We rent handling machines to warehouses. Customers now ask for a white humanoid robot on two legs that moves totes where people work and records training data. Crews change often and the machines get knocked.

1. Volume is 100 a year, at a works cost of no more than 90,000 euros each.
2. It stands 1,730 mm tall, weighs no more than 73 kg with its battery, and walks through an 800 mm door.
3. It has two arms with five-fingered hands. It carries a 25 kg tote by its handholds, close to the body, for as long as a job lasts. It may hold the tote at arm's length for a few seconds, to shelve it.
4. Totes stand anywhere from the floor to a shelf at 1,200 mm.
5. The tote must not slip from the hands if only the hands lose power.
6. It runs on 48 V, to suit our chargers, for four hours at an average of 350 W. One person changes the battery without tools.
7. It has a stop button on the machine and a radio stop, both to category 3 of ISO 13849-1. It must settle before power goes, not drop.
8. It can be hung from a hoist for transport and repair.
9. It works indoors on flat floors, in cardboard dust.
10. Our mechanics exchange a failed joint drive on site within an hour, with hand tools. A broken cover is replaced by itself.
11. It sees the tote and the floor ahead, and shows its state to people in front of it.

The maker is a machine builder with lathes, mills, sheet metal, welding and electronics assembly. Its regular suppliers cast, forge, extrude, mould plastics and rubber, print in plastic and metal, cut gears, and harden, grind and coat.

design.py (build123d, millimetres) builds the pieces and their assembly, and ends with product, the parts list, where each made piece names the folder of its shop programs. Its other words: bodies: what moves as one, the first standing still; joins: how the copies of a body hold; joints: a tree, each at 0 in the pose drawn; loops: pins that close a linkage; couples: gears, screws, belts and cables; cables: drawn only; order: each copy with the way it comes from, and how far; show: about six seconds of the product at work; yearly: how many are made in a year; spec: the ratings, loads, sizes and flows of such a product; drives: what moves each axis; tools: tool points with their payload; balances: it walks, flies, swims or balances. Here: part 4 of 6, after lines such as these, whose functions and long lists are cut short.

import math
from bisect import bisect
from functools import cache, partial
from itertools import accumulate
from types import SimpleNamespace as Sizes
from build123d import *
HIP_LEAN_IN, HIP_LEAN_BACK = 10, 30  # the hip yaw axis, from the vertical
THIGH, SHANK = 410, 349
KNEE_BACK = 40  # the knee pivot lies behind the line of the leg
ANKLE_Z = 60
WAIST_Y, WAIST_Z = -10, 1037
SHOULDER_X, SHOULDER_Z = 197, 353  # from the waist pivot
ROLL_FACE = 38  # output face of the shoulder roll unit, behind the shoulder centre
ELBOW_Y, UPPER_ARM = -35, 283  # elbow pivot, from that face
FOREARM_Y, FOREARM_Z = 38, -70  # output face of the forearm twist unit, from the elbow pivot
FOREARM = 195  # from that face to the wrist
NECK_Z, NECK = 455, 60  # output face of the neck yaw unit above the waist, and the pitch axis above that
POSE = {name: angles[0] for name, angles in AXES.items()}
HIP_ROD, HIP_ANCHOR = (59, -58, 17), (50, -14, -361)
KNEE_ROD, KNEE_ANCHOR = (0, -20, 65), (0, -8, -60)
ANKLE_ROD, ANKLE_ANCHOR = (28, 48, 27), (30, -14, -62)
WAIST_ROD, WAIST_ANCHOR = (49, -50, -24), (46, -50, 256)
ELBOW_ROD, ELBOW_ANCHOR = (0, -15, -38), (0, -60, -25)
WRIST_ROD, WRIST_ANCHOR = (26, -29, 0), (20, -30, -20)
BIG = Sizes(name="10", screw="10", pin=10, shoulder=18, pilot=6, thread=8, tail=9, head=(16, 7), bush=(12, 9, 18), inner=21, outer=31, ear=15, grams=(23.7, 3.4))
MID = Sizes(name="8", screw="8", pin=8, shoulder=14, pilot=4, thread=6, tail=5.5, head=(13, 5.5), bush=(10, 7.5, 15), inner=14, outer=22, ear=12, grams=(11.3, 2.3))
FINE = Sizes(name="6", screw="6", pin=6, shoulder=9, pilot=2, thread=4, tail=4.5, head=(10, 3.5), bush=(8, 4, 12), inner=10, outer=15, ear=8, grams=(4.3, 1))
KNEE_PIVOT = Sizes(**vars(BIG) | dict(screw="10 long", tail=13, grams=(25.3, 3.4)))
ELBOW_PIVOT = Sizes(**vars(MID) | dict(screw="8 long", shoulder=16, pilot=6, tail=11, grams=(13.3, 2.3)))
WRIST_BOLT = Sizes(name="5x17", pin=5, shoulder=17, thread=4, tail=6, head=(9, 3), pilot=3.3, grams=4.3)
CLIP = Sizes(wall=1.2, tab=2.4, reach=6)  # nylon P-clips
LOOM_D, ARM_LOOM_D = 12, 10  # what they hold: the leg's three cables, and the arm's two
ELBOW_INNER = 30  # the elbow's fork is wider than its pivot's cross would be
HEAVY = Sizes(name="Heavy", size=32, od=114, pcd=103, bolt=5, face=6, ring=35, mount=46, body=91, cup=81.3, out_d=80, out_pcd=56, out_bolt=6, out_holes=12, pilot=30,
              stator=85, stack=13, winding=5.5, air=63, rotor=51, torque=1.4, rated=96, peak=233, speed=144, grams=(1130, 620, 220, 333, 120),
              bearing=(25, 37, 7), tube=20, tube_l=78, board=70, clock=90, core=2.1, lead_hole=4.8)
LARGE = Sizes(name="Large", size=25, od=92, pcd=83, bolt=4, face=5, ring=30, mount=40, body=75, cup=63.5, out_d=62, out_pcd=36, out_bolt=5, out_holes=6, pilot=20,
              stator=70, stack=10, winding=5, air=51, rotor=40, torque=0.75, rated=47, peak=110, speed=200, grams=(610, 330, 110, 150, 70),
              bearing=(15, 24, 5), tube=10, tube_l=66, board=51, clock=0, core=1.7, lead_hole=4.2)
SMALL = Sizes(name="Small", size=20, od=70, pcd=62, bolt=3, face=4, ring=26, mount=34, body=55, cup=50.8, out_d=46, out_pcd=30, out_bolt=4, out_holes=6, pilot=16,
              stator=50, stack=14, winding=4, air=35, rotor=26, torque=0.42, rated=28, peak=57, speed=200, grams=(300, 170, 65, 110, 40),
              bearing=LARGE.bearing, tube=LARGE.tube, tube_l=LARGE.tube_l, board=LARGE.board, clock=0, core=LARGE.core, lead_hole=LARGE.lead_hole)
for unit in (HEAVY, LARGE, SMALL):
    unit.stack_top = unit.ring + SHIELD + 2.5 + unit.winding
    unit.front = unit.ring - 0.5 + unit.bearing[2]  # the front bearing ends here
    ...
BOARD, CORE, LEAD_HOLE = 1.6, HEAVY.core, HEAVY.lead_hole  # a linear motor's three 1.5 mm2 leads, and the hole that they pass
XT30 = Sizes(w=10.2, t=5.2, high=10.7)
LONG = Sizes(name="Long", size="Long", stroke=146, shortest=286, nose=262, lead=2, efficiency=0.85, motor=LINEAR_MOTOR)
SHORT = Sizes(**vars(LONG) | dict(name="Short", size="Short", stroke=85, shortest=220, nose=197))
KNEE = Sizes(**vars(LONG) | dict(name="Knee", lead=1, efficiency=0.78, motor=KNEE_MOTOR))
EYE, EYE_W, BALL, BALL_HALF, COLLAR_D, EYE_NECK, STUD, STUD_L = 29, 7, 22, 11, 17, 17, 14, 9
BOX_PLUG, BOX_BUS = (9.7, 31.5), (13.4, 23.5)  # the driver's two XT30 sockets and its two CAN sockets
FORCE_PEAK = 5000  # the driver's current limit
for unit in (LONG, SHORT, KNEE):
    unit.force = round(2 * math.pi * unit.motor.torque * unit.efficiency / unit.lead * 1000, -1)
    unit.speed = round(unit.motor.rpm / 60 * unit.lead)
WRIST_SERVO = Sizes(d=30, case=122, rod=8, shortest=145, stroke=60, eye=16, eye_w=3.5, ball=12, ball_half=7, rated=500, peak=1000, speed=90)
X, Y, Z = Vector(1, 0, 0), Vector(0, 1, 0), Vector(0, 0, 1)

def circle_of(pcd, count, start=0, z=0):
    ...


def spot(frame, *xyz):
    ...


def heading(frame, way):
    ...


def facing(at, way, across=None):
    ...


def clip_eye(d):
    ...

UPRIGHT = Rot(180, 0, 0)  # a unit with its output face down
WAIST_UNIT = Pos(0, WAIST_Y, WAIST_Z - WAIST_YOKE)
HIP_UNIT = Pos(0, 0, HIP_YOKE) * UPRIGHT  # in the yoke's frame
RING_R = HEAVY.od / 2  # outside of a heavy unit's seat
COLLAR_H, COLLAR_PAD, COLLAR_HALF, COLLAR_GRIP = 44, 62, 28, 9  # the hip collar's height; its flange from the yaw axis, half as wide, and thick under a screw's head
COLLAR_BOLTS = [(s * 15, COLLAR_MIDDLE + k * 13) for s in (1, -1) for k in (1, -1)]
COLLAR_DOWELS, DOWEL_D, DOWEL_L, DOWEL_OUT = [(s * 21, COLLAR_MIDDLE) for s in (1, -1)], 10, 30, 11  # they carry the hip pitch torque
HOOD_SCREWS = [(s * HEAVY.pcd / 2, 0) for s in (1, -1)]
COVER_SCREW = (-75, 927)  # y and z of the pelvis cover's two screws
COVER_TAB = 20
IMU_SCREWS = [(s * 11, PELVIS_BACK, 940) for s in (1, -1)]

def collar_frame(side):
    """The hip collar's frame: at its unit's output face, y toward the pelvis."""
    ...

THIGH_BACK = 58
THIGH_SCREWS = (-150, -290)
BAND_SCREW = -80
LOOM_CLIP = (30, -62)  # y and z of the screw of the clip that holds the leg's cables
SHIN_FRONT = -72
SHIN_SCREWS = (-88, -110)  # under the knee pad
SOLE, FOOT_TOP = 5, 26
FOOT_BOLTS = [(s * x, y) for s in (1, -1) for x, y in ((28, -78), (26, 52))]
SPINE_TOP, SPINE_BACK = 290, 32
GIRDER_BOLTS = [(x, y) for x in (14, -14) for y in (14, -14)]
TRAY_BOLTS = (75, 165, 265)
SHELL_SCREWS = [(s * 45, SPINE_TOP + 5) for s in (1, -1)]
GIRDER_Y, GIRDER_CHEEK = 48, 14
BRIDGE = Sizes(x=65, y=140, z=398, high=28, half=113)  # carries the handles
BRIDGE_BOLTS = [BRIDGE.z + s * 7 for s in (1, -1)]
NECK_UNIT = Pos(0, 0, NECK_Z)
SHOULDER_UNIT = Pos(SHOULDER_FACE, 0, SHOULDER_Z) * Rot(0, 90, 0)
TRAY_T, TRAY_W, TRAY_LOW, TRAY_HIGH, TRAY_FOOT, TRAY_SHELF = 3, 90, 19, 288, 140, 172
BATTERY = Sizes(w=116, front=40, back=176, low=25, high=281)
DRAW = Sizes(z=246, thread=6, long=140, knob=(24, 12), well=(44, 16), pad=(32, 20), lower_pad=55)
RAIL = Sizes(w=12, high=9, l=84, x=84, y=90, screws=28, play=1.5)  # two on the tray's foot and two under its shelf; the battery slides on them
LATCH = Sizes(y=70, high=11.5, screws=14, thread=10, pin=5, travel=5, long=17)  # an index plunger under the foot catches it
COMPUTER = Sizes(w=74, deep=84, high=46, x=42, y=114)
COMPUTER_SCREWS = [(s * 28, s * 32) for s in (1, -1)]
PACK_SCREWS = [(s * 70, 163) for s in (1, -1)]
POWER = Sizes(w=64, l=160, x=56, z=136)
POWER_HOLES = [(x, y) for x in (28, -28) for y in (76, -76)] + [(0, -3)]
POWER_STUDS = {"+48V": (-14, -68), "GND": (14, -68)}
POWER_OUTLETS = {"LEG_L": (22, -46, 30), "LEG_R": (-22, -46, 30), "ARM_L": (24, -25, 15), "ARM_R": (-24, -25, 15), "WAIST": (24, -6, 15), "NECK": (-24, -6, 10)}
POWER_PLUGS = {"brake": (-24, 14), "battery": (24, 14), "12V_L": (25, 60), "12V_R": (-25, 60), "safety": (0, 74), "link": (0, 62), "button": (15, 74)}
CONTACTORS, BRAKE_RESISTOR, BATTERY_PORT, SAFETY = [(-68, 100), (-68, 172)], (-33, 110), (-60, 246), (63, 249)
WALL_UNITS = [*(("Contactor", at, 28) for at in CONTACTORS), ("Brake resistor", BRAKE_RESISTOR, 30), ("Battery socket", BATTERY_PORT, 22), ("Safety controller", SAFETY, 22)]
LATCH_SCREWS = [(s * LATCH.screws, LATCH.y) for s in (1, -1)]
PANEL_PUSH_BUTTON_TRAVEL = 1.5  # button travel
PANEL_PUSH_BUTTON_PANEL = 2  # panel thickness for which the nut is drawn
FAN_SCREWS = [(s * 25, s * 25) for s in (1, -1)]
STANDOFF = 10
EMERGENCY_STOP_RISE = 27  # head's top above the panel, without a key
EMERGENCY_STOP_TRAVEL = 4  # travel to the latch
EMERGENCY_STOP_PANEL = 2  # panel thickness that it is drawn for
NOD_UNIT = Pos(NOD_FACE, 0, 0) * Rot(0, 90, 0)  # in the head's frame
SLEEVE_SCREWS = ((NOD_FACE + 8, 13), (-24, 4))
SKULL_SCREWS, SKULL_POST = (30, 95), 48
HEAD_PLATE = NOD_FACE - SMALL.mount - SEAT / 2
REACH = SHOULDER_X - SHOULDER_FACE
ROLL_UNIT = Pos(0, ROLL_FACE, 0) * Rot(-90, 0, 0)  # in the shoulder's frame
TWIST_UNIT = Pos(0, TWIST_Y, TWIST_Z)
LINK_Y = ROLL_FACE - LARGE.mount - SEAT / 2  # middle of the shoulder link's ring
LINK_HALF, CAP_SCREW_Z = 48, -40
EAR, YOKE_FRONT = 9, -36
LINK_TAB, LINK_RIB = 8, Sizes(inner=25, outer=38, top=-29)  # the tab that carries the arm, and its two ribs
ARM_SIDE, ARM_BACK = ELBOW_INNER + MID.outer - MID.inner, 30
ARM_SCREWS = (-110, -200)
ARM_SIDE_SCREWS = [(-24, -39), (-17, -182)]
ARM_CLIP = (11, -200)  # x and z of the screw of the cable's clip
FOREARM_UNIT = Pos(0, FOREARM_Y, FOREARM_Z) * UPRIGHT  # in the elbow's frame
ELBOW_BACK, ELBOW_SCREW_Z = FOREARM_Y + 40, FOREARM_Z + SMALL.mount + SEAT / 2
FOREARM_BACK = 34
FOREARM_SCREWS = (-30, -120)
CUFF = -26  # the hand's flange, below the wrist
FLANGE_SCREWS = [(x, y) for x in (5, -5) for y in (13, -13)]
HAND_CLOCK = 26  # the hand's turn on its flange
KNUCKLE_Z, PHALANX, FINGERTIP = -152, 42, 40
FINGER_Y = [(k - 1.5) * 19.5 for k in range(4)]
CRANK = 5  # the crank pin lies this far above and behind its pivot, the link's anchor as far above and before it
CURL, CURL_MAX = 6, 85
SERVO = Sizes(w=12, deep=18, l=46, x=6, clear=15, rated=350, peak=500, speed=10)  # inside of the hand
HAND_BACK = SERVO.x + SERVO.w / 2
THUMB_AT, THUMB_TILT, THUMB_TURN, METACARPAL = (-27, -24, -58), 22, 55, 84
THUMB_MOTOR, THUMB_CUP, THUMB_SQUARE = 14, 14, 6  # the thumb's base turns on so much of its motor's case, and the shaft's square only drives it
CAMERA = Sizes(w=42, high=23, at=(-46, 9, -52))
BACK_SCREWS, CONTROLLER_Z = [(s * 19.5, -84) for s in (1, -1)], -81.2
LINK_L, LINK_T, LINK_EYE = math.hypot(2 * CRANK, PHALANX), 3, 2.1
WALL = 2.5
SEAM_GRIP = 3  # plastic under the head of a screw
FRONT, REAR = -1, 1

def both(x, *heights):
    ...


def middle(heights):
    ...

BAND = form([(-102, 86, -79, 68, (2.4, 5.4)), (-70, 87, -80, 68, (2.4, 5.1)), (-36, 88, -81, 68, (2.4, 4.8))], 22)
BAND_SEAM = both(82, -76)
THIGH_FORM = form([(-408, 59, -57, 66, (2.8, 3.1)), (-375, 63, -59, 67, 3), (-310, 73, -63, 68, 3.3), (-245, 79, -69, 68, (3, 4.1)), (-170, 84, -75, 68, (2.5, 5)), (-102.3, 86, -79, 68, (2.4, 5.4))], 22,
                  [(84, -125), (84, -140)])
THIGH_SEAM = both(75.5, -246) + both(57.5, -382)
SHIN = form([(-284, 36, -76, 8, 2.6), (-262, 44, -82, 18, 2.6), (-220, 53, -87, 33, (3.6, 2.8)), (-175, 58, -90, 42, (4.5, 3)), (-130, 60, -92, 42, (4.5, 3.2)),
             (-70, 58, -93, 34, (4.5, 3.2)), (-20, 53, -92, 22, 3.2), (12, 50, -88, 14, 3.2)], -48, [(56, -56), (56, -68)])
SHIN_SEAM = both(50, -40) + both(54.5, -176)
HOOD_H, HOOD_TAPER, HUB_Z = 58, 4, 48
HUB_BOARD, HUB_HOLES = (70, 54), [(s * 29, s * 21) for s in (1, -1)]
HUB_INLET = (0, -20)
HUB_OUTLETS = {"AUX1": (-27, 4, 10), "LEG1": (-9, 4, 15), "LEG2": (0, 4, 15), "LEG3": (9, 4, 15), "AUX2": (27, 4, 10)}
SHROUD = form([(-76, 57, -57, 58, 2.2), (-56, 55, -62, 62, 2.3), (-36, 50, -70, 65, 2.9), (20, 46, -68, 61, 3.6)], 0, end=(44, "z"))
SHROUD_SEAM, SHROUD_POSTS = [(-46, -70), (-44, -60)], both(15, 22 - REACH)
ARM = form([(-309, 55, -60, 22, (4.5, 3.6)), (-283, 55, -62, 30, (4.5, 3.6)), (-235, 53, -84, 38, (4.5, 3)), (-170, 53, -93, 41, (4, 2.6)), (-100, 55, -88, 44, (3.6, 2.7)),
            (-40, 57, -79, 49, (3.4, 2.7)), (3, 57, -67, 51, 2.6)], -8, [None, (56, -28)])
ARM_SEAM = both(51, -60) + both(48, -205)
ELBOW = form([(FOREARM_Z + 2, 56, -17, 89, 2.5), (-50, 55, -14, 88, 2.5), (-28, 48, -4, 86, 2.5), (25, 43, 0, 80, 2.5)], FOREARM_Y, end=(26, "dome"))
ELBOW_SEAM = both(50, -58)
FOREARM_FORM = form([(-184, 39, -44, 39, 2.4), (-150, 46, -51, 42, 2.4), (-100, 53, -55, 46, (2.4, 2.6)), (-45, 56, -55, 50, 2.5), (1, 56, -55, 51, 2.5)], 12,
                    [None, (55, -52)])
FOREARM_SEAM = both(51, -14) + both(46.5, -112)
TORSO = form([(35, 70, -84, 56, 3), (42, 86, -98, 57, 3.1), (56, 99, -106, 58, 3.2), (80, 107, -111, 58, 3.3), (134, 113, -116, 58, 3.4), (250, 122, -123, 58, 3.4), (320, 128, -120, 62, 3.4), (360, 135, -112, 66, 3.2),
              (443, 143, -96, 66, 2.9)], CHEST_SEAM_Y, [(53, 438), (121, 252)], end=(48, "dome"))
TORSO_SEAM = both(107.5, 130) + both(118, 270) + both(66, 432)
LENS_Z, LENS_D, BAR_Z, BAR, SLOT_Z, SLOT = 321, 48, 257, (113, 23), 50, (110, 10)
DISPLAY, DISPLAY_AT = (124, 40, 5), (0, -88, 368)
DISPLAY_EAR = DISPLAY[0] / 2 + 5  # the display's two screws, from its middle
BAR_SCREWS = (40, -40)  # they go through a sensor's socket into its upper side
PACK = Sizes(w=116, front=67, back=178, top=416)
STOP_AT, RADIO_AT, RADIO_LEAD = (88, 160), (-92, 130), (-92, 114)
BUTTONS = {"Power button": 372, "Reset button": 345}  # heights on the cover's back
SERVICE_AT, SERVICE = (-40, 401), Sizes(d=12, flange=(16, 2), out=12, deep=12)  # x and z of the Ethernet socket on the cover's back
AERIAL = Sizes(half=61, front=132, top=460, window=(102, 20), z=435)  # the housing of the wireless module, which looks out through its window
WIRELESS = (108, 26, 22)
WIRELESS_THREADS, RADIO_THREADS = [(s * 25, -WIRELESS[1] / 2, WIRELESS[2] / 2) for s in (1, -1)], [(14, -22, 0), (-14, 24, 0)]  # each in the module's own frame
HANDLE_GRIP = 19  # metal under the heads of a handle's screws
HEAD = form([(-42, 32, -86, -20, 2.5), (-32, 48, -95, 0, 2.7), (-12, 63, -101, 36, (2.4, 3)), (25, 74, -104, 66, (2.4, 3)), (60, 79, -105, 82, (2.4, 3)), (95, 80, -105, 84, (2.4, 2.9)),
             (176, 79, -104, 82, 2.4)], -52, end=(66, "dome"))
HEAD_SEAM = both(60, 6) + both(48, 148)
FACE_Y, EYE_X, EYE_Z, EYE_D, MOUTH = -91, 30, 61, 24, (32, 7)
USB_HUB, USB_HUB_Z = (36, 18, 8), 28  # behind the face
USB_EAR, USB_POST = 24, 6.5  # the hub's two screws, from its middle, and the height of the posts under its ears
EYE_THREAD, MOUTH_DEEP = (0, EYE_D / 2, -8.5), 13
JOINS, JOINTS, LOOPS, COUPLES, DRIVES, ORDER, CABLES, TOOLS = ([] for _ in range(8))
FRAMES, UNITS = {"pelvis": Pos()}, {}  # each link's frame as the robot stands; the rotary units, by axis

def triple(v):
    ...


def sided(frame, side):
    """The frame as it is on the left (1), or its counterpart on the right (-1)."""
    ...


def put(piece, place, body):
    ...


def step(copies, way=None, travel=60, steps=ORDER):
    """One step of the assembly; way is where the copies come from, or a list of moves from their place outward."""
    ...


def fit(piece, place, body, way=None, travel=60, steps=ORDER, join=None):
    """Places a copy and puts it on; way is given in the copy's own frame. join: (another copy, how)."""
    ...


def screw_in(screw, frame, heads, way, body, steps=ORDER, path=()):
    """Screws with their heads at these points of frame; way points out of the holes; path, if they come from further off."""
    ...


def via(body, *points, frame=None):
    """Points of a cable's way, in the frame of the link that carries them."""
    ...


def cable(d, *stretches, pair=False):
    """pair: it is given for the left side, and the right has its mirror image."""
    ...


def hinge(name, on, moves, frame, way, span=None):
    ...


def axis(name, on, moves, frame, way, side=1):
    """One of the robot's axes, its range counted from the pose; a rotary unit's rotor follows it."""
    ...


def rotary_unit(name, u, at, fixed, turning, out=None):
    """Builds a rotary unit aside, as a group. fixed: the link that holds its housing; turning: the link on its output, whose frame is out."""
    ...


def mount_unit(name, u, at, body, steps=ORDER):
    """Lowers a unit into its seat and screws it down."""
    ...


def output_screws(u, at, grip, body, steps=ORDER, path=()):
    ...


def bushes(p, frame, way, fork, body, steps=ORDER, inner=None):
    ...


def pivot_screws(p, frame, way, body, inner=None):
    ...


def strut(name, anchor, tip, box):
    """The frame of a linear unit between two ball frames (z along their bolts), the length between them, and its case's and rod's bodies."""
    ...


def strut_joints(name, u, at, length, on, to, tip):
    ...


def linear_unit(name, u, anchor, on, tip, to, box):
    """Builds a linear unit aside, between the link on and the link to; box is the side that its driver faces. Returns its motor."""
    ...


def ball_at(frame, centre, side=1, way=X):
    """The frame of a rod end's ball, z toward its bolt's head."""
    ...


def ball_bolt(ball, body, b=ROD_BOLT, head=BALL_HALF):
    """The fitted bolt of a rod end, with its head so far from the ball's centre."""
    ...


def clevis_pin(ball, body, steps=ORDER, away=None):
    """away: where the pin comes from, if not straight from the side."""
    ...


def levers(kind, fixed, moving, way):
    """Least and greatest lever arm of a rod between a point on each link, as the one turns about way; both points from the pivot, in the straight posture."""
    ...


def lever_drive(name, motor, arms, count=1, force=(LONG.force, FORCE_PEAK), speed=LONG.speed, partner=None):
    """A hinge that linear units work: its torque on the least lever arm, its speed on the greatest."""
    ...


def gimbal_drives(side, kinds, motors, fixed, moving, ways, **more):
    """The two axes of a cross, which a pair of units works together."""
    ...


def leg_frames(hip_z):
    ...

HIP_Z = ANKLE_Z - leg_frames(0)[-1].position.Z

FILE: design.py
def leg(side, s):
    yoke_at, cross_at, thigh_at, shank_at, ankle_at, ankle_cross_at, foot_at = (sided(f, s) for f in leg_frames(HIP_Z))
    yoke_body, cross, thigh, shank, ankle_cross, foot = (f"{side} {link}" for link in ("hip yoke", "hip cross", "thigh", "shank", "ankle cross", "foot"))
    FRAMES.update({yoke_body: yoke_at, thigh: thigh_at, shank: shank_at, foot: foot_at})
    unit_at = yoke_at * HIP_UNIT
    hip_collar(side, s)
    axis(f"{side} hip yaw", "pelvis", yoke_body, yoke_at, Z, s)
    fork = fit("Hip yoke", yoke_at, yoke_body, -Z, 20)
    output_screws(HEAVY, unit_at, 7, yoke_body)
    bushes(BIG, yoke_at, X, fork, yoke_body)
    fit("Big cross", cross_at, cross, -Z, 50)
    pivot_screws(BIG, cross_at, X, cross)
    axis(f"{side} hip pitch", yoke_body, cross, cross_at, -X)

    steps = []
    frame = fit("Thigh frame", thigh_at, thigh, steps=steps)
    bushes(BIG, thigh_at, Y, frame, thigh, steps)
    bushes(BIG, thigh_at * Pos(0, KNEE_BACK, -THIGH), X, frame, thigh, steps)
    ORDER.append({"group": thigh, "steps": steps})
    step(f"@{thigh}", heading(cross_at, -Z), 50)
    pivot_screws(BIG, cross_at, Y, cross)
    axis(f"{side} hip roll", cross, thigh, thigh_at, -Y, s)

    axis(f"{side} knee", thigh, shank, shank_at, X)
    anchor, tip, steps = ball_at(thigh_at, KNEE_ANCHOR), ball_at(shank_at, KNEE_ROD), []
    motor = linear_unit(f"{side} knee unit", KNEE, anchor, thigh, tip, shank, heading(thigh_at, -Y))
    frame = fit("Shank frame", shank_at, shank, steps=steps)
    step(f"@{side} knee unit", heading(thigh_at, -Y), 60, steps)
    clevis_pin(tip, shank, steps)
    ORDER.append({"group": shank, "steps": steps})
    step(f"@{shank}", heading(thigh_at, -Y), 130)
    pivot_screws(KNEE_PIVOT, shank_at, X, shank)
    clevis_pin(anchor, thigh)
    lever_drive(f"{side} knee", motor, levers("knee", Vector(KNEE_ANCHOR) - (0, KNEE_BACK, -THIGH), KNEE_ROD, X), force=(KNEE.force, FORCE_PEAK), speed=KNEE.speed)
    motors = []
    for where, k in (("outer", s), ("inner", -s)):
        anchor, tip = ball_at(thigh_at, HIP_ANCHOR, k), ball_at(yoke_at, HIP_ROD, k)
        motors.append(linear_unit(f"{side} hip {where} unit", LONG, anchor, thigh, tip, yoke_body, heading(thigh_at, Y)))
        step(f"@{side} hip {where} unit", heading(thigh_at, X * k), 15)
        ball_bolt(anchor, thigh)
        bolt = ball_bolt(tip, yoke_body)
        if where == "outer":
            fit("Rod end cap", tip * Pos(0, 0, BALL_HALF), yoke_body, Z, 10, join=(bolt, "glue"))
    gimbal_drives(side, ("hip pitch", "hip roll"), motors, tuple(spot(Rot(-HIP_LEAN_BACK, 0, 0), HIP_ROD)), HIP_ANCHOR, (-X, -Y))

    bushes(MID, ankle_at, X, frame, shank)
    fit("Ankle cross", ankle_cross_at, ankle_cross, -Z, 30)
    pivot_screws(MID, ankle_cross_at, X, ankle_cross)
    axis(f"{side} ankle pitch", shank, ankle_cross, ankle_cross_at, X)
    steps, floor = [], foot_at * Pos(0, 0, -ANKLE_Z)
    plate = fit("Foot plate", floor, foot, steps=steps)
    fit("Sole", floor, foot, -Z, 10, steps, (plate, "glue"))
    bracket = fit("Foot bracket", foot_at, foot, Z, 10, steps)
    screw_in("Cap screw M5x16", floor, [(x, y, FOOT_TOP + 7) for x, y in FOOT_BOLTS], Z, foot, steps)
    bushes(MID, foot_at, Y, bracket, foot, steps)
    ORDER.append({"group": foot, "steps": steps})
    step(f"@{foot}", heading(ankle_cross_at, -Z), 60)
    pivot_screws(MID, ankle_cross_at, Y, ankle_cross)
    axis(f"{side} ankle roll", ankle_cross, foot, foot_at, Y, s)
    motors = []
    for where, k in (("outer", s), ("inner", -s)):
        anchor, tip = ball_at(shank_at, ANKLE_ANCHOR, k), ball_at(foot_at, ANKLE_ROD, k)
        motors.append(linear_unit(f"{side} ankle {where} unit", SHORT, anchor, shank, tip, foot, heading(shank_at, Y)))
        step(f"@{side} ankle {where} unit", heading(shank_at, X * k), 40)
        ball_bolt(anchor, shank)
        ball_bolt(tip, foot)
    gimbal_drives(side, ("ankle pitch", "ankle roll"), motors, tuple(Vector(ANKLE_ANCHOR) + (0, KNEE_BACK, SHANK)), ANKLE_ROD, (X, Y))
    clip(LOOM_D, thigh_at * facing((s * 20, *LOOM_CLIP), X * s, Y), thigh)
    leg_covers(side)


def clip(d, at, body, steps=ORDER):
    fit(f"Cable clip {d}", at, body, Z, 10, steps)
    screw_in("Button screw M4x10", at, [(0, 0, CLIP.tab)], Z, body, steps)


def seam_screws(f, places, frame, heads, body, steps=ORDER):
    screw_in("Tapping screw 2.9x9.5", frame, [(x, f.seam + heads * SEAM_GRIP, z) for x, z in places], Y * heads, body, steps, [Y * heads * 100])


def covers(name, f, frame, body, first, posts, post_y, seam, heads=REAR, front=None, steps=ORDER):
    """Screws the first half of a cover to the frame and the other half to that. Returns the front half."""
    halves = {FRONT: front or f"{name} front", REAR: f"{name} rear"}
    copies = {first: fit(halves[first], frame, body, Y * first, 90, steps)}
    screw_in("Button screw M4x10", frame, [(x, post_y + first * SEAM_GRIP, z) for x, z in posts], Y * first, body, steps)
    copies[-first] = fit(halves[-first], frame, body, Y * -first, 90, steps)
    seam_screws(f, seam, frame, heads, body, steps)
    return copies[FRONT]


def hip_collar(side, s):
    at, unit_at = collar_frame(s), FRAMES[f"{side} hip yoke"] * HIP_UNIT
    for x, z in COLLAR_DOWELS:
        fit("Dowel", at * facing((x, COLLAR_PAD - DOWEL_OUT, z), Y), "pelvis", -Z, DOWEL_L, join=("Pelvis-1", "press"))
    fit("Hip collar", at, "pelvis", -Y, 20)
    screw_in("Cap screw M8x25", at, [(x, COLLAR_PAD - COLLAR_GRIP, z) for x, z in COLLAR_BOLTS], -Y, "pelvis")
    rotary_unit(f"{side} hip yaw", HEAVY, unit_at, "pelvis", f"{side} hip yoke")
    mount_unit(f"{side} hip yaw", HEAVY, unit_at, "pelvis")
    top, steps = at * Pos(0, 0, -HEAVY.mount - COLLAR_H) * Rot(0, 180, 0), []
    FRAMES[f"{side} hood"] = top
    fit("Hip hood", top, "pelvis", steps=steps)
    board = top * Pos(0, 0, HUB_Z) * UPRIGHT
    fit("Hub board", board, "pelvis", Z, 45, steps)
    screw_in("Tapping screw 2.9x9.5", board, [(x, y, BOARD) for x, y in HUB_HOLES], Z, "pelvis", steps)
    ORDER.append({"group": f"{side} hood", "steps": steps})
    step(f"@{side} hood", heading(top, Z), 20)
    screw_in("Button screw M4x10", top, [(x, y, 4) for x, y in HOOD_SCREWS], Z, "pelvis")


def leg_covers(side):
    thigh, shank = f"{side} thigh", f"{side} shank"
    shin = covers("Shin cover", SHIN, FRAMES[shank], shank, FRONT, middle(SHIN_SCREWS), SHIN_FRONT, SHIN_SEAM)
    fit("Knee pad", FRAMES[shank], shank, -Y, 20, join=(shin, "glue"))
    covers("Thigh cover", THIGH_FORM, FRAMES[thigh], thigh, REAR, middle(THIGH_SCREWS), THIGH_BACK, THIGH_SEAM)
    covers("Thigh band", BAND, FRAMES[thigh], thigh, REAR, middle([BAND_SCREW]), THIGH_BACK, BAND_SEAM, FRONT)


TORSO_AT = Pos(0, WAIST_Y, WAIST_Z)


def pelvis():
    fit("Pelvis", Pos(), "pelvis")
    rotary_unit("waist yaw", HEAVY, WAIST_UNIT, "pelvis", "waist yoke")
    mount_unit("waist yaw", HEAVY, WAIST_UNIT, "pelvis")
    seat = facing((0, *IMU_SCREWS[0][1:]), Y, X)
    fit("Inertial sensor", seat, "pelvis", Z, 10)
    screw_in("Cap screw M3x8", seat, [(x, 0, 3) for x, y, z in IMU_SCREWS], Z, "pelvis")
    fit("Pelvis cover", Pos(), "pelvis", -Y, 30)
    for s in (1, -1):
        screw_in("Button screw M4x10", Pos(), [(s * (COVER_TAB + SEAM_GRIP), *COVER_SCREW)], X * s, "pelvis")


def torso():
    at, steps = TORSO_AT, []
    FRAMES["torso"] = FRAMES["waist yoke"] = at
    yoke_at = at * Rot(0, 180, 0)
    axis("waist yaw", "pelvis", "waist yoke", at, Z)
    fork = fit("Waist yoke", yoke_at, "waist yoke", -Z, 20)
    output_screws(HEAVY, WAIST_UNIT, 7, "waist yoke")
    bushes(BIG, at, X, fork, "waist yoke")
    fit("Big cross", at, "waist cross", Z, 50)
    pivot_screws(BIG, at, X, "waist cross")
    axis("waist pitch", "waist yoke", "waist cross", at, X)
    bushes(BIG, at, Y, fit("Spine", at, "torso", steps=steps), "torso", steps)
    ORDER.append({"group": "spine", "steps": steps})
    step("@spine", Z, 50)
    pivot_screws(BIG, at, Y, "waist cross")
    axis("waist roll", "waist cross", "torso", at, Y)
    motors = []
    for where, k in (("left", 1), ("right", -1)):
        anchor, tip = ball_at(at, WAIST_ANCHOR, k), ball_at(at, WAIST_ROD, k)
        motors.append(linear_unit(f"waist {where} unit", SHORT, anchor, "torso", tip, "waist yoke", -Y))
        step(f"@waist {where} unit", X * k, 40)
        ball_bolt(anchor, "torso")
        ball_bolt(tip, "waist yoke")
    gimbal_drives("", ("waist pitch", "waist roll"), motors, WAIST_ROD, WAIST_ANCHOR, (X, Y))
    fit("Shoulder girder", at, "torso", Z, 20)
    screw_in("Cap screw M6x20", at, [(x, y, SPINE_TOP + 10) for x, y in GIRDER_BOLTS], Z, "torso")
    rotary_unit("neck yaw", SMALL, at * NECK_UNIT, "torso", "neck", at * NECK_UNIT * Rot(0, 0, POSE["neck yaw"]))
    mount_unit("neck yaw", SMALL, at * NECK_UNIT, "torso")
    for side, s in (("left", 1), ("right", -1)):
        rotary_unit(f"{side} shoulder pitch", HEAVY, sided(at * SHOULDER_UNIT, s), "torso", f"{side} shoulder", sided(arm_frames()[0], s))
        mount_unit(f"{side} shoulder pitch", HEAVY, sided(at * SHOULDER_UNIT, s), "torso")


def back_shell():
    at = TORSO_AT
    fit("Back shell", at, "torso", Y, 90)
    screw_in("Button screw M4x10", at, [(x, GIRDER_Y + SEAM_GRIP, z) for x, z in SHELL_SCREWS], Y, "torso")
    fit("Handle bridge", at, "torso", Y, 30)
    screw_in("Cap screw M5x20", at, [(s * BRIDGE.x, RING_R + 10, z) for s in (1, -1) for z in BRIDGE_BOLTS], Y, "torso", path=[Y * 105])


def chest():
    """It goes on when the tray's plugs and studs have been connected from the front."""
    at, steps = TORSO_AT, []
    front = fit("Chest shell", at, "torso", steps=steps)
    fit("Chest bezel", at, "torso", -Y, 40, steps, (front, "glue"))
    for piece in ("Chest window", "Chest trim"):
        fit(piece, at, "torso", -Y, 40, steps, (front, "glue"))
    for piece, place, way in (("Display", DISPLAY_AT, Y), ("Chest camera", (0, -117, LENS_Z), -Y), ("Depth camera", (0, -123, BAR_Z), -Y), ("Floor sensor", (0, -101, SLOT_Z), -Y)):
        fit(piece, at * facing(place, way, X), "torso", Z, 30, steps)
    screw_in("Tapping screw 2.9x9.5", at, [(s * DISPLAY_EAR, DISPLAY_AT[1] + 3, DISPLAY_AT[2]) for s in (1, -1)], Y, "torso", steps)
    screw_in("Button screw M3x8", at, [(LENS_D / 2, -108, LENS_Z)], X, "torso", steps, [X * 12, Y * 110])
    for size, z, y in ((BAR, BAR_Z, -106), (SLOT, SLOT_Z, -90)):
        screw_in("Button screw M3x6", at, [(x, y, z + size[1] / 2 + 1.9) for x in BAR_SCREWS], Z, "torso", steps)
    for side, s in (("Left", 1), ("Right", -1)):
        fit(f"{side} side strip", at, "torso", X * s, 10, steps, (front, "glue"))
    ORDER.append({"group": "chest", "steps": steps})
    step("@chest", -Y, 110)
    seam_screws(TORSO, TORSO_SEAM, at, REAR, "torso")


def slide(name, moves, frame, way, travel):
    JOINTS.append({"name": name, "type": "slide", "on": "torso", "moves": moves, "at": triple(frame.position), "axis": triple(heading(frame, way)), "range": [0, travel]})


def tray():
    at, steps, wall = TORSO_AT, [], SPINE_BACK + TRAY_T
    fit("Tray", at, "torso", steps=steps)
    board = at * facing((POWER.x, SPINE_BACK - STANDOFF, POWER.z), -Y, X)
    step([put("Standoff", board * Pos(x, y, -STANDOFF), "torso") for x, y in POWER_HOLES], -Y, 10, steps)
    screw_in("Button screw M3x8", board, [(x, y, -STANDOFF - TRAY_T) for x, y in POWER_HOLES], -Z, "torso", steps)
    fit("Power board", board, "torso", Z, 10, steps)
    screw_in("Button screw M3x6", board, [(x, y, BOARD) for x, y in POWER_HOLES], Z, "torso", steps)
    for piece, (x, z), apart in WALL_UNITS:
        seat = at * facing((x, SPINE_BACK, z), -Y, X)
        fit(piece, seat, "torso", Z, 30, steps)
        screw_in("Button screw M4x10", seat, [(0, s * apart, -TRAY_T) for s in (1, -1)], -Z, "torso", steps)
    for s in (1, -1):
        for seat in (at * Pos(s * RAIL.x, RAIL.y, TRAY_LOW + TRAY_T), at * Pos(s * RAIL.x, RAIL.y, TRAY_HIGH - TRAY_T) * UPRIGHT):
            fit("Battery rail", seat, "torso", Z, 10, steps)
            screw_in("Button screw M4x10", seat, [(0, k * RAIL.screws, -TRAY_T) for k in (1, -1)], -Z, "torso", steps)
    fit("Latch block", at * Pos(0, LATCH.y, TRAY_LOW), "torso", -Z, 10, steps)
    screw_in("Button screw M4x10", at, [(x, y, TRAY_LOW + TRAY_T) for x, y in LATCH_SCREWS], Z, "torso", steps)
    for side, s in (("left", 1), ("right", -1)):
        seat = at * Pos(s * COMPUTER.x, COMPUTER.y, TRAY_HIGH)
        fit("Computer", seat, "torso", Z, 10, steps)
        screw_in("Button screw M4x10", seat, [(x, y, -TRAY_T) for x, y in COMPUTER_SCREWS], -Z, "torso", steps)
        seat *= Pos(0, 0, COMPUTER.high)
        step(fan := [put("Fan frame", seat, "torso"), put("Fan rotor", seat, f"{side} fan")], Z, 10, steps)
        screw_in("Cap screw M4x20", seat, [(x, y, 15) for x, y in FAN_SCREWS], Z, "torso", steps)
        hinge(f"{side} fan", "torso", f"{side} fan", seat, Z)
        DRIVES.append({"joint": f"{side} fan", "by": fan, "rated": 0.003, "peak": 0.006, "speed": 27000, "brake": False})
    ORDER.append({"group": "tray", "steps": steps})
    step("@tray", Y, 150)
    screw_in("Button screw M6x12", at, [(0, wall, z) for z in TRAY_BOLTS], Y, "torso")


def backpack():
    at, steps = TORSO_AT, []
    fit("Computer cover", at, "torso", steps=steps)
    fit("Wireless module", at * facing((0, AERIAL.front + WALL, AERIAL.z), Y, X), "torso", [Z * 1, Y * 160], steps=steps)
    screw_in("Button screw M3x8", at, [(x, AERIAL.front + WALL + y, AERIAL.z + WIRELESS[1] / 2 + SEAM_GRIP) for x, _, y in WIRELESS_THREADS], Z, "torso", steps, [Z * 20])
    seat = at * Pos(*STOP_AT, PACK.top)
    step([put("Stop button body", seat, "torso"), put("Stop button head", seat, "stop button")], Z, 15, steps)
    fit("Stop button nut", seat * Pos(0, 0, EMERGENCY_STOP_PANEL - WALL), "torso", -Z, 15, steps)
    fit("Stop button contacts", seat, "torso", -Z, 15, steps)
    slide("stop", "stop button", seat * Pos(0, 0, EMERGENCY_STOP_RISE), -Z, EMERGENCY_STOP_TRAVEL)
    for name, z in BUTTONS.items():
        seat = at * facing((0, PACK.back, z), Y, X)
        step([put(f"{name} body", seat, "torso"), put(f"{name} cap", seat, name.lower())], Y, 25, steps)
        fit(f"{name} nut", seat * Pos(0, 0, PANEL_PUSH_BUTTON_PANEL - WALL), "torso", -Z, 22, steps)
        slide(name.lower(), name.lower(), seat, -Z, PANEL_PUSH_BUTTON_TRAVEL)
    seat = at * facing((SERVICE_AT[0], PACK.back, SERVICE_AT[1]), Y, X)
    fit("Service socket", seat, "torso", Z, 15, steps)
    fit("Service socket nut", seat * Pos(0, 0, PANEL_PUSH_BUTTON_PANEL - WALL), "torso", -Z, 12, steps)
    fit("Radio stop receiver", at * Pos(*RADIO_AT, PACK.top), "torso", Z, 10, steps)
    screw_in("Button screw M3x8", at, [(RADIO_AT[0] + x, RADIO_AT[1] + y, PACK.top - WALL) for x, y, _ in RADIO_THREADS], -Z, "torso", steps)
    ORDER.append({"group": "computer cover", "steps": steps})
    step("@computer cover", Z, 135)
    screw_in("Tapping screw 2.9x9.5", at, [(x, y, TRAY_HIGH - TRAY_T) for x, y in PACK_SCREWS], -Z, "torso")
    for s in (1, -1):
        seat = at * sided(Pos(BRIDGE.half, BRIDGE.y, BRIDGE.z) * Rot(0, 90, 0), s)
        fit("Handle", seat, "torso", Z, 10)
        for z in BRIDGE_BOLTS:
            screw_in("Cap screw M6x30", seat, [(z - BRIDGE.z, 0, HANDLE_GRIP)], Z, "torso", path=[Z * 31, X * math.copysign(40, z - BRIDGE.z)])
    fit("Battery", at, "torso", Y, 150)
    fit("Battery screw", at * facing((0, BATTERY.back - DRAW.well[1], DRAW.z), Y), "torso", Z, DRAW.long + 20)
    seat = at * Pos(0, LATCH.y, TRAY_LOW - LATCH.high) * UPRIGHT
    step([put("Index plunger body", seat, "torso"), put("Index plunger pin", seat, "battery latch")], -Z, 23)
    slide("battery latch", "battery latch", seat, Z, LATCH.travel)


def head():
    neck_at = TORSO_AT * NECK_UNIT * Rot(0, 0, POSE["neck yaw"])
    at = neck_at * Pos(0, 0, NECK)
    FRAMES.update(neck=neck_at, head=at)
    axis("neck yaw", "torso", "neck", neck_at, Z)
    (right, high), (left, low), steps = *SLEEVE_SCREWS, []
    fit("Neck bracket", neck_at, "neck", steps=steps)
    fit("Neck sleeve", neck_at, "neck", -Z, 25, steps)
    screw_in("Button screw M3x8", neck_at, [(right + SEAM_GRIP, 0, high)], X, "neck", steps)
    screw_in("Button screw M3x8", neck_at, [(left - SEAM_GRIP, s * 12, low) for s in (1, -1)], -X, "neck", steps)
    ORDER.append({"group": "neck", "steps": steps})
    step("@neck", Z, 35)
    output_screws(SMALL, neck_at, 8, "neck")
    steps = []
    rotary_unit("neck pitch", SMALL, at * NOD_UNIT, "head", "neck")
    fit("Head frame", at, "head", steps=steps)
    mount_unit("neck pitch", SMALL, at * NOD_UNIT, "head", steps)
    ORDER.append({"group": "head", "steps": steps})
    step("@head", [heading(at, X * -3), Z * 90])
    output_screws(SMALL, at * NOD_UNIT, 8, "neck")
    axis("neck pitch", "neck", "head", at, X)
    steps = []
    skull = fit("Skull", at, "head", steps=steps)
    for side, s in (("Left", 1), ("Right", -1)):
        fit(f"{side} ear", at, "head", X * s, 15, steps, (skull, "glue"))
    ORDER.append({"group": "skull", "steps": steps})
    step("@skull", heading(at, Y), 130)
    screw_in("Button screw M4x10", at, [(HEAD_PLATE, SKULL_POST + SEAM_GRIP, z) for z in SKULL_SCREWS], Y, "head")
    steps = []
    fit("Face", at, "head", steps=steps)
    for s in (1, -1):
        fit("Eye camera", at * facing((s * EYE_X, FACE_Y, EYE_Z), -Y, X), "head", Z, 30, steps)
    screw_in("Button screw M3x6", at, [(s * EYE_X, FACE_Y - EYE_THREAD[2], EYE_Z + 14) for s in (1, -1)], Z, "head", steps)
    fit("Mouth light", at * facing((0, FACE_Y, 0), -Y, -X), "head", Z, 20, steps)  # its thread points down
    screw_in("Button screw M3x6", at, [(0, FACE_Y + MOUTH_DEEP - 5, -MOUTH[1] / 2 - WALL)], -Z, "head", steps)
    fit("USB hub", at * facing((0, FACE_Y + WALL, USB_HUB_Z), Y, X), "head", Z, 45, steps)
    screw_in("Tapping screw 2.9x9.5", at, [(s * USB_EAR, FACE_Y + WALL + USB_POST + 3, USB_HUB_Z) for s in (1, -1)], Y, "head", steps)
    ORDER.append({"group": "face", "steps": steps})
    step("@face", heading(at, -Y), 80)
    seam_screws(HEAD, HEAD_SEAM, at, REAR, "head")


def arm_frames():
    shoulder = TORSO_AT * Pos(SHOULDER_X, 0, SHOULDER_Z) * Rot(-POSE["shoulder pitch"], 0, 0)
    link = shoulder * Rot(0, -POSE["shoulder roll"], 0)
    upper = link * TWIST_UNIT * Rot(0, 0, -POSE["arm twist"])
    elbow = upper * Pos(0, ELBOW_Y, -UPPER_ARM) * Rot(-POSE["elbow"], 0, 0)
    forearm = elbow * Pos(0, FOREARM_Y, FOREARM_Z) * Rot(0, 0, -POSE["forearm twist"])
    cross = forearm * Pos(0, 0, -FOREARM) * Rot(0, POSE["wrist pitch"], 0)
    return shoulder * Rot(0, 90, 0) * Pos(0, 0, -REACH), shoulder, link, upper, elbow, forearm, cross, cross * Rot(-POSE["wrist yaw"], 0, 0)


def arm(side, s):
    yoke_at, shoulder_at, link_at, arm_at, elbow_at, forearm_at, cross_at, wrist_at = (sided(f, s) for f in arm_frames())
    shoulder, link, upper, elbow, forearm, cross, palm = (f"{side} {part}" for part in ("shoulder", "shoulder link", "upper arm", "elbow link", "forearm", "wrist cross", "hand"))
    FRAMES.update({f"{side} palm": wrist_at * Rot(0, 0, s * HAND_CLOCK), shoulder: shoulder_at, link: link_at, upper: arm_at, elbow: elbow_at, forearm: forearm_at, palm: wrist_at})
    axis(f"{side} shoulder pitch", "torso", shoulder, shoulder_at, -X)
    fit("Shoulder yoke", yoke_at, shoulder, Z, 30)
    output_screws(HEAVY, yoke_at, 7, shoulder)

    steps = []
    rotary_unit(f"{side} shoulder roll", LARGE, link_at * ROLL_UNIT, link, shoulder, shoulder_at * ROLL_UNIT)
    rotary_unit(f"{side} arm twist", SMALL, arm_at, upper, link, link_at * TWIST_UNIT)
    frame = fit("Upper arm frame", arm_at, upper, steps=steps)
    bushes(MID, arm_at * Pos(0, ELBOW_Y, -UPPER_ARM), X, frame, upper, steps, ELBOW_INNER)
    clip(ARM_LOOM_D, arm_at * facing((ARM_CLIP[0], ARM_BACK - 8, ARM_CLIP[1]), -Y, -X), upper, steps)
    mount_unit(f"{side} arm twist", SMALL, arm_at, upper, steps)
    fit("Shoulder link", link_at, link, Z, 10, steps)
    output_screws(SMALL, link_at * TWIST_UNIT, LINK_TAB, link, steps)
    mount_unit(f"{side} shoulder roll", LARGE, link_at * ROLL_UNIT, link, steps)
    fit("Shoulder cap", link_at, link, Z, 120, steps)
    for k in (1, -1):
        screw_in("Button screw M4x10", link_at, [(k * (LINK_HALF + SEAM_GRIP), LINK_Y, CAP_SCREW_Z)], X * k, link, steps)
    ORDER.append({"group": upper, "steps": steps})
    step(f"@{upper}", [heading(shoulder_at, Y * -3), heading(shoulder_at, X * 90 * s)])
    output_screws(LARGE, shoulder_at * ROLL_UNIT, 7, shoulder)
    axis(f"{side} shoulder roll", shoulder, link, link_at, -Y, s)
    axis(f"{side} arm twist", link, upper, arm_at, -Z, s)

    steps = []
    rotary_unit(f"{side} forearm twist", SMALL, elbow_at * FOREARM_UNIT, elbow, forearm, forearm_at * UPRIGHT)
    fit("Elbow link", elbow_at, elbow, steps=steps)
    mount_unit(f"{side} forearm twist", SMALL, elbow_at * FOREARM_UNIT, elbow, steps)
    covers("Elbow cover", ELBOW, elbow_at, elbow, REAR, both(14, ELBOW_SCREW_Z), ELBOW_BACK, ELBOW_SEAM, steps=steps)
    ORDER.append({"group": elbow, "steps": steps})
    step(f"@{elbow}", heading(elbow_at, -Z), 60)
    pivot_screws(ELBOW_PIVOT, elbow_at, X, elbow, ELBOW_INNER)
    axis(f"{side} elbow", upper, elbow, elbow_at, -X)
    anchor, tip = ball_at(arm_at, ELBOW_ANCHOR), ball_at(elbow_at, ELBOW_ROD)
    motor = linear_unit(f"{side} elbow unit", SHORT, anchor, upper, tip, elbow, heading(arm_at, -Y))
    step(f"@{side} elbow unit", heading(arm_at, -Y), 60)
    for ball, part in ((anchor, upper), (tip, elbow)):
        clevis_pin(ball, part, away=heading(arm_at, Y * -120))
    lever_drive(f"{side} elbow", motor, levers("elbow", Vector(ELBOW_ANCHOR) - (0, ELBOW_Y, -UPPER_ARM), ELBOW_ROD, -X))

    frame = fit("Forearm frame", forearm_at, forearm, -Z, 10)
    output_screws(SMALL, forearm_at * UPRIGHT, 8, forearm, path=[Z * 38, Y * 70])
    axis(f"{side} forearm twist", elbow, forearm, forearm_at, -Z, s)
    bushes(FINE, forearm_at * Pos(0, 0, -FOREARM), Y, frame, forearm)
    fit("Wrist cross", cross_at, cross, -Z, 25)
    pivot_screws(FINE, cross_at, Y, cross)
    axis(f"{side} wrist pitch", forearm, cross, cross_at, Y, s)
    axis(f"{side} wrist yaw", cross, palm, wrist_at, -X)
    hand(side, s, wrist_at)
    step(f"@{palm}", heading(cross_at, -Z), 25)
    pivot_screws(FINE, cross_at, X, cross)
    u, motors = WRIST_SERVO, []
    for where, k in (("outer", s), ("inner", -s)):
        name, anchor, tip = f"{side} wrist {where} unit", ball_at(forearm_at, WRIST_ANCHOR, k, -Y), ball_at(wrist_at, WRIST_ROD, k, -Y)
        at, length, case, ram = strut(name, anchor, tip, X)
        motors.append([put("Wrist servo case", at, case), put("Wrist servo rod", at * Pos(0, 0, -length), ram)])
        step([*motors[-1], put("Wrist servo ball", anchor, forearm), put("Wrist servo ball", tip, palm)], heading(forearm_at, -Y), 30)
        ball_bolt(anchor, forearm, WRIST_BOLT, u.ball_half)
        ball_bolt(tip, palm, WRIST_BOLT, u.ball_half)
        strut_joints(name, u, at, length, forearm, palm, tip)
    gimbal_drives(side, ("wrist pitch", "wrist yaw"), motors, tuple(Vector(WRIST_ANCHOR) + Z * FOREARM), WRIST_ROD, (Y, -X), force=(u.rated, u.peak), speed=u.speed)

    covers(f"{side.title()} shroud", SHROUD, yoke_at * Pos(0, 0, REACH), shoulder, REAR, SHROUD_POSTS, ROLL_FACE + EAR, [(s * x, z) for x, z in SHROUD_SEAM])
    covers("Arm cover", ARM, arm_at, upper, REAR, middle(ARM_SCREWS), ARM_BACK, ARM_SEAM, front=f"{side.title()} arm cover front")
    screw_in("Button screw M3x8", arm_at, [(s * (ARM_SIDE + SEAM_GRIP), y, z) for y, z in ARM_SIDE_SCREWS], X * s, upper, path=[X * s * 30])
    covers("Forearm cover", FOREARM_FORM, forearm_at, forearm, REAR, middle(FOREARM_SCREWS), FOREARM_BACK, FOREARM_SEAM, front=f"{side.title()} forearm cover front")

def tip_curl(curl):
    """The angle to which the link draws the fingertip."""
    reach, crank = spot(Rot(0, -curl, 0), -CRANK, 0, CRANK) + Z * PHALANX, CRANK * math.sqrt(2)
    return math.degrees(math.atan2(reach.X, reach.Z) + math.acos((reach.length**2 + crank**2 - LINK_L**2) / (2 * reach.length * crank))) - 45


def pin(size, frame, centre, body, host, steps):
    length = float(size.partition("x")[2])
    return fit(f"Pin {size}", frame * facing(Vector(centre) - Y * (length / 2), Y), body, Z, length + 1, steps, (host, "glue"))


def digit_servo(name, base, body, host, moved, steps):
    """A servo in its seat at the pivot base, whose slotted head works the crank pin of the body moved."""
    crank = spot(Rot(0, CURL, 0), CRANK, 0, CRANK)
    motor = [put("Finger servo case", base, body), put("Finger servo rod", base * Pos(0, 0, crank.Z), f"{name} rod")]
    step(motor, heading(base, X), 15, steps)
    JOINS.append([motor[0], host, "glue"])
    FRAMES[f"{name} servo"] = base
    JOINTS.append({"name": f"{name} stroke", "type": "slide", "on": body, "moves": f"{name} rod", "at": triple(spot(base, SERVO.x, 0, 0)), "axis": triple(heading(base, -Z)), "range": [round(crank.Z - CRANK, 2), round(crank.Z + CRANK, 2)]})
    hinge(name, body, moved, base, Y, [-CURL, CURL_MAX - CURL])
    LOOPS.append({"between": [f"{name} rod", moved], "type": "slot", "at": triple(spot(base, crank)), "axis": triple(heading(base, Y)), "along": triple(heading(base, X))})
    lever_drive(name, motor, (CRANK, CRANK * math.sqrt(2)), 1, (SERVO.rated, SERVO.peak), SERVO.speed)


def fingertip(at, body, carrier, host, steps):
    FRAMES[body] = at
    distal = fit("Distal phalanx", at, body, -Z, 20, steps)
    fit("Fingertip", at, body, -Z, 10, steps, (distal, "glue"))
    pin("3x16", at, (0, 0, 0), carrier, host, steps)
    pin("2x16", at, (CRANK, 0, CRANK), body, distal, steps)


def hand(side, s, wrist_at):
    """Digits are the same on both hands: on the right they are turned half round."""
    steps, palm_body, side_name = [], f"{side} hand", side.title()
    at = wrist_at * Rot(0, 0, s * HAND_CLOCK)
    flip = lambda local: at * (local if s > 0 else sided(local, -1) * Rot(0, 0, 180))
    palm = fit(f"{side_name} palm", at, palm_body, steps=steps)
    for x, y in FLANGE_SCREWS:
        fit("Insert M3x6", wrist_at * Pos(x, y, CUFF), palm_body, Z, 8, steps, (palm, "press"))
    fit("Hand controller", flip(Pos(-8, 0, CONTROLLER_Z) * Rot(0, 90, 0)), palm_body, Z, 30, steps, (palm, "glue"))
    for finger, y in zip(("index", "middle", "ring", "little"), FINGER_Y):
        name, base = f"{side} {finger}", flip(Pos(0, y, KNUCKLE_Z))
        near = base * Rot(0, CURL, 0)
        far = near * Pos(0, 0, -PHALANX) * Rot(0, tip_curl(CURL), 0)
        digit, FRAMES[name] = [], near
        phalanx = fit("Phalanx", near, name, steps=digit)
        digit_servo(name, base, palm_body, palm, name, digit)
        pin("2x12", near, (CRANK, 0, CRANK), name, phalanx, digit)
        anchor, crank = spot(base, -CRANK, 0, CRANK), spot(far, CRANK, 0, CRANK)
        fit("Finger link", facing(anchor, heading(base, Y), crank - anchor) * Pos(0, 0, -LINK_T / 2), f"{name} link", X, 55, digit)
        fingertip(far, f"{name} tip", name, phalanx, digit)
        ORDER.append({"group": name, "steps": digit})
        step(f"@{name}", heading(base, X), 40, steps)
        hinge(f"{name} tip", name, f"{name} tip", far, Y, [-CURL, CURL_MAX - CURL])
        hinge(f"{name} link", palm_body, f"{name} link", base * Pos(-CRANK, 0, CRANK), Y, [-CURL, CURL_MAX])
        LOOPS.append({"between": [f"{name} link", f"{name} tip"], "at": triple(crank), "axis": triple(heading(base, Y))})
    knuckles = flip(Pos(0, 0, KNUCKLE_Z))
    pin("3x80", knuckles, (0, 0, 0), palm_body, palm, steps)
    pin("2x80", knuckles, (-CRANK, 0, CRANK), palm_body, palm, steps)
    fit(f"{side_name} hand back", at, palm_body, X * s, 10, steps)
    screw_in("Tapping screw 2.9x9.5", at, [(s * (HAND_BACK + 2), y, z) for y, z in BACK_SCREWS], X * s, palm_body, steps)

    name, root = f"{side} thumb", flip(Pos(*THUMB_AT) * Rot(0, 0, 180 + THUMB_TURN))
    motor = [put("Thumb servo case", root, palm_body), put("Thumb servo shaft", root, f"{name} base")]
    step(motor, heading(root, -Z), 35, steps)
    JOINS.append([motor[0], palm, "glue"])
    hinge(f"{name} turn", palm_body, f"{name} base", root, Z * -s, [THUMB_TURN - 90, THUMB_TURN])
    DRIVES.append({"joint": f"{name} turn", "by": motor, "rated": 0.5, "peak": 1.2, "speed": 120, "brake": False})
    bone_at = root * Rot(0, -THUMB_TILT, 0)
    bone = fit("Metacarpal", bone_at, f"{name} base", heading(bone_at.inverse() * root, -Z), THUMB_CUP + 5, steps, (motor[1], "glue"))
    base = bone_at * Pos(0, 0, -METACARPAL)
    digit_servo(name, base, f"{name} base", bone, name, steps)
    fingertip(base * Rot(0, CURL, 0), name, f"{name} base", bone, steps)

    seat = at * sided(facing(CAMERA.at, -X, Y), s)
    fit("Wrist camera", seat, palm_body, Z, 10, steps)
    screw_in("Tapping screw 2.9x9.5", seat, [(k * 10, 10, 4) for k in (1, -1)], Z, palm_body, steps, [Z * 40])
    fork = fit("Wrist fork", wrist_at, palm_body, Z, 10, steps)
    screw_in("Button screw M3x10", wrist_at, [(x, y, CUFF + 5) for x, y in FLANGE_SCREWS], Z, palm_body, steps)
    bushes(FINE, wrist_at, X, fork, palm_body, steps)
    ORDER.append({"group": palm_body, "steps": steps})
    TOOLS.append({"on": palm, "at": triple(spot(at, -s * 20, 0, -90)), "payload_kg": 12.5})


pelvis()
for side in (("left", 1), ("right", -1)):
    leg(*side)
torso()
for side in (("left", 1), ("right", -1)):
    arm(*side)
back_shell()
tray()
chest()
backpack()
head()


# ================================================================ wiring
# Battery: 48 V, 80 A, fused, through its blind-mate socket; it is charged outside the robot. Socket > contactor > contactor > studs of the power board, 10 mm2.
# 48 V drive rails, each from a blade fuse of the power board, each with a CAN FD bus of its own that ends in 120 ohm at the computer and at its far end:
#   each leg, 30 A, XT60, 4 mm2 > hub board > knee | outer, inner hip | outer, inner ankle (15 A each) | hip yaw | waist yaw or inertial sensor (10 A each)
#   each arm, 15 A > shoulder pitch > roll > twist > elbow > forearm twist > outer, inner wrist servo > hand controller
#   waist, 15 A > left > right linear unit.  Neck, 10 A > yaw > pitch.
# Cores are FEP: 4 mm2 is 3.2 across, 1.5 mm2 2.1, 1 mm2 1.7, 0.75 mm2 1.5, a CAN pair 1.8. They lie loose in a braided sleeve, so that each bends by itself,
#   and are threaded through the tubes before their plugs are put on.
# Each motor has its own driver, with an XT30 and a CAN socket in and out, which also reads its encoders; all of these are absolute. Phase current: flat and heavy 12 A,
#   35 A peak, and at the knee 21 A, 28 A peak, on three leads of 1.5 mm2; round 8 A, 20 A peak, on three of 1 mm2.
#   The computers share out power so that each rail stays under its fuse: rising from a squat with the load takes 8 A a leg.
# The drives have no brakes. A stop is controlled: stop button and radio stop, two contacts each > safety controller, which tells the computers at once, lets them crouch
#   for 3 s and then opens both contactors. It watches their mirror contacts, and closes them only when the computers are ready and the reset button is pressed.
#   The power board's chopper puts what the motors give back into the brake resistor: on at 57.5 V, off at 56.3 V, both within 0.5 V, over the full pack's 54.6 V.
#   If it sticks on, its 5 A fuse or the resistor's thermal fuse opens.
# 12 V, 2 x 5 A, from the battery's auxiliary output (5 A): a computer each, and from either, through a fuse and a diode each, the safety controller and the radio stop.
#   The power button starts both converters, and the drives' rail holds them on while the contactors are closed. Switching off only tells the computers,
#   which crouch and take back "ready"; the contactors open, and then the 12 V goes.
#   From the computers: a fan each and, over coax, a wrist camera each (12 V); display, chest camera, depth camera, floor sensor and wireless module (5 V, USB);
#   the head's USB hub > each eye, and on two supply leads and a data pair the mouth; the service socket (Ethernet).
# 12 V, 4 A, and RS-485 from each hand controller: its six servos, each on two supply leads and a data pair; each digit's servo > its fingertip.
TRUNK, MAIN, BRANCH, LIGHT, COAX = 8, 5.5, 4.5, 3.8, 1.8  # diameters: 4, 1.5, 1 and 0.75 mm2 with their CAN pairs, and a camera's lead
IN = True


def socket(body, at, way, frame=None, arriving=False):
    return via(body, at, Vector(at) + way * 4, frame=frame)[::-1 if arriving else 1]


def plug(name, k, arriving=False, way=Z):
    """The end of a cable on one of the two sockets (k = 1, -1) of a unit's driver; on a round driver the plug may be an angled one."""
    if unit := UNITS.get(name):
        return socket(unit.fixed, (k * unit.size.plug_x, 0, BOARD + XT30.high + 1), way.normalized(), unit.back, arriving)
    return socket(f"{name} unit case", (k * BOX_PLUG[0], -BOARD - XT30.t / 2, -23), Z, FRAMES[f"{name} unit driver"], arriving)


def bore(name, inward=False, off=(0, 0)):
    """Through a rotary unit's cable tube, from its driver to its output."""
    unit = UNITS[name]
    way = via(unit.fixed, *((*off, z - unit.size.back) for z in (9, 14)), frame=unit.at) + via(unit.turning, (*off, -14), (*off, -9), frame=unit.at)
    return way[::-1] if inward else way


def power(name, arriving=False, way=-Y):
    x, y, *_ = (POWER_STUDS | POWER_OUTLETS | POWER_PLUGS)[name]
    return socket("torso", (POWER.x + x, SPINE_BACK - STANDOFF - BOARD - (4 if name in ("safety", "link", "button") else 9), POWER.z + y), way.normalized(), arriving=arriving)


def hub(side, name, arriving=False, way=Z):
    x, y, *_ = HUB_OUTLETS.get(name, HUB_INLET)
    return socket("pelvis", (x, y, BOARD + 9), way.normalized(), FRAMES[f"{side} hood"] * Pos(0, 0, HUB_Z) * UPRIGHT, arriving)


def on_wall(at, x, z, high, way, arriving=False):
    """A terminal of one of the units on the tray's wall, so far from the unit's middle and from the wall."""
    return socket("torso", (at[0] + x, SPINE_BACK - high, at[1] + z), way.normalized(), arriving=arriving)


def computer(x, z, arriving=False):
    return socket("torso", (x, COMPUTER.y - COMPUTER.deep / 2, z), -Y, arriving=arriving)


def usb_hub(x, z, arriving=False):
    return socket("head", (x, FACE_Y + WALL + USB_HUB[2], USB_HUB_Z + z), Y, arriving=arriving)


def servo(which, y, arriving=False):
    return socket(f"left wrist {which} unit case", (11, y, -91), Vector(0.7, 0, -0.7), arriving=arriving)


def leg_clip(k):
    """One of the three cables in the thigh's clip. Above it they hang in a loop of 200, which the hip takes up as it bends."""
    x, y, z = Vector(20 + clip_eye(LOOM_D).Z, LOOM_CLIP[0] + clip_eye(LOOM_D).X, LOOM_CLIP[1]) + circle_of(LOOM_D - MAIN, 3)[k]
    return via("left thigh", (x, y, z + 5), (x, y, z - 5))


def arm_clip(x):
    """Below it the cables dip to the elbow's axis, so that their length stays as the elbow bends."""
    return via("left upper arm", *((x, ARM_BACK - 8 - clip_eye(ARM_LOOM_D).Z, ARM_CLIP[1] + z) for z in (5, -5)))


# Legs and pelvis
TO_WAIST = {"left": [(66, -6, 60), (53, -1, 41)], "right": [(16, -20, 71), (-21, -21, 61), (-36, 7, 31)]}
TO_HUB = [(6, -5, 887), (6, 18, 873), (5, 37, 878), (4, 58, 896), (4.5, 71.5, 900.5), (4.5, 86.5, 901.5), (5, 102, 904), (10, 114, 913), (28, 114, 935), (36, 107, 941), (48, 99, 948), (60, 96, 960)]
for side, s in (("left", 1), ("right", -1)):
    cable(TRUNK, power(f"LEG_{side[0].upper()}", way=-Y - Z), via("torso", *TO_WAIST[side]), via("waist yoke", (s * 20, 26, -5), (s * 10, 17, -27), (s * 5, 6, -42)),
          bore("waist yaw", IN, (s * 4.3, 0)), via("pelvis", *((s * x, y, z) for x, y, z in TO_HUB)), hub(side, "inlet", IN, X * s - Y + Z))
cable(MAIN, hub("left", "LEG1"), via("pelvis", (90, 71, 949)), bore("left hip yaw", off=(-3.1, 1.8)), via("left hip yoke", (-7, 6, 49), (1, 43, 23), (0, 63, 24), (-3, 75, 24), (5, 93, 8),
      (16, 83, -4)), via("left thigh", (22, 66, -33), (23, 41, -44)), leg_clip(2), via("left thigh", (27, 21, -85), (30, 5, -82), (29, -20, -66), (20, -32, -64)), plug("left knee", 1, IN),
      pair=True)
cable(MAIN, hub("left", "LEG2"), bore("left hip yaw", off=(3.1, 1.8)), via("left hip yoke", (5, 1, 54), (5, 21, 36), (9, 59, 28), (4, 83, 26), (13, 97, 7), (24, 88, -3)),
      via("left thigh", (30, 64, -33), (28, 53, -37)), leg_clip(1), via("left thigh", (25, 48, -128), (29, 46, -160), (31, 45, -181), (30, 46, -207), (30, 40, -236), (26, 46, -276),
      (33, 48, -303), (48, 50, -328), (55, 37, -349), (58, 24, -350)), plug("left hip outer", 1, IN), pair=True)
cable(MAIN, hub("left", "LEG3"), bore("left hip yaw", off=(0, -3.6)), via("left hip yoke", (1, 11, 49), (3, 17, 45), (7, 23, 42), (17, 43, 25), (13, 68, 23), (11, 82, 20), (24, 96, 4),
      (33, 91, -3)), via("left thigh", (42, 63, -33), (36, 49, -38)), leg_clip(0), via("left thigh", (39, 48, -177), (36, 48, -235), (33, 54, -282), (39, 56, -317), (38, 53, -367),
      (44, 44, -394), (44, 47, -415)), via("left shank", (43, -8, -31)), plug("left ankle outer", 1, IN), pair=True)
cable(MAIN, plug("left hip outer", -1), via("left thigh", (44, 25, -348), (46, 33, -347), (45, 44, -315), (41, 33, -297), (27, 35, -263), (9, 44, -242), (-6, 45, -241), (-23, 44, -256),
      (-28, 46, -283), (-31, 48, -310), (-35, 52, -330), (-39, 39, -350), (-40, 23, -350)), plug("left hip inner", 1, IN), pair=True)
cable(MAIN, plug("left ankle outer", -1), via("left shank", (29, 12, -65), (16, 7, -65), (-3, 8, -64), (-26, 13, -62)), plug("left ankle inner", 1, IN), pair=True)
cable(LIGHT, hub("left", "AUX1"), plug("left hip yaw", -1, IN), pair=True)
cable(LIGHT, hub("left", "AUX2", way=-Y + Z), via("pelvis", (57, 102, 944), (37, 104, 935), (10, 105, 920), (6, 102, 918), (1, 94, 916), (0, 60, 910), (0, 41, 889), (0, 33, 885)),
      plug("waist yaw", -1, IN, -X + Z))
cable(3, hub("right", "AUX1"), via("pelvis", (-80, 106, 951), (-58, 105, 949), (-40, 107, 949)), socket("pelvis", Vector(0, *IMU_SCREWS[0][1:]) + (-7.5, 7, 4), -X, arriving=IN))
# Supply, and the stop circuit
cable(7, on_wall(BATTERY_PORT, -7, 0, 22, -Y - Z), on_wall(CONTACTORS[1], -10, 0, 39, Z, IN))
cable(7, on_wall(CONTACTORS[1], 10, 0, 39, -Z), on_wall(CONTACTORS[0], -10, 0, 39, Z, IN))
cable(7, on_wall(CONTACTORS[0], 10, 0, 39, X - Z), via("torso", (-6, -18, 83), (20, -20, 83), (33, -15, 78)), power("+48V", IN))
cable(7, on_wall(BATTERY_PORT, 7, 0, 22, -Y - Z), via("torso", (-46, -9, 191), (-24, -14, 141), (13, -16, 105)), power("GND", IN, -X - Y + Z))
cable(LIGHT, on_wall(BATTERY_PORT, 0, -9, 16, -Y - Z), via("torso", (-48, 0, 213), (-19, -13, 191)), power("battery", IN, -X - Y + Z))
cable(BRANCH, power("brake"), via("torso", (9, -18, 154), (-21, -12, 154), (-30, 6, 155)), on_wall(BRAKE_RESISTOR, 0, 25, 12, Z, IN))
cable(3, power("safety"), via("torso", (56, -4, 225)), on_wall(SAFETY, -7, -12, 22, -Y, IN))
cable(3, on_wall(SAFETY, -20, -12, 22, -Y), via("torso", (31, -12, 230), (2, -18, 214), (-19, -12, 198), (-25, -2, 188)), on_wall(CONTACTORS[1], 20, 0, 20, X, IN))
cable(3, on_wall(SAFETY, -14, -12, 22, -Y), via("torso", (15, -21, 207), (-9, -19, 184)), on_wall(CONTACTORS[0], 14, 14, 24, Z, IN))
cable(LIGHT, on_wall(SAFETY, -16, 12, 22, -Y + Z), via("torso", (46, 10, 292), (44, 27, 309), (43, 65, 339), (46, 83, 351), (53, 98, 355), (73, 131, 357), (82, 142, 360)),
      socket("torso", (STOP_AT[0] + 4.4, STOP_AT[1] - 6.7, PACK.top - 34), -Z, arriving=IN))
cable(LIGHT, socket("torso", (STOP_AT[0] - 4.4, STOP_AT[1] + 6.7, PACK.top - 34), -Z), via("torso", (77, 167, 368), (65, 167, 366), (39, 164, 372), (4, 143, 369), (-16, 136, 365),
      (-52, 132, 367)), socket("torso", (RADIO_LEAD[0] + 1.9, RADIO_LEAD[1], PACK.top), -Z, arriving=IN))
cable(LIGHT, socket("torso", (RADIO_LEAD[0] - 1.9, RADIO_LEAD[1], PACK.top), -Z), via("torso", (-91, 111, 394), (-63, 99, 372), (-24, 71, 343), (-2, 54, 331), (15, 38, 323), (38, 20, 302),
      (48, 14, 287), (51, 8, 282)), on_wall(SAFETY, -8, 12, 22, -Y + Z, IN))
cable(2.5, socket("torso", (2.5, PACK.back - 23, BUTTONS["Reset button"]), -Y), via("torso", (5, 73, 336), (47, 21, 293)), on_wall(SAFETY, 0, 12, 22, -Y + Z, IN))
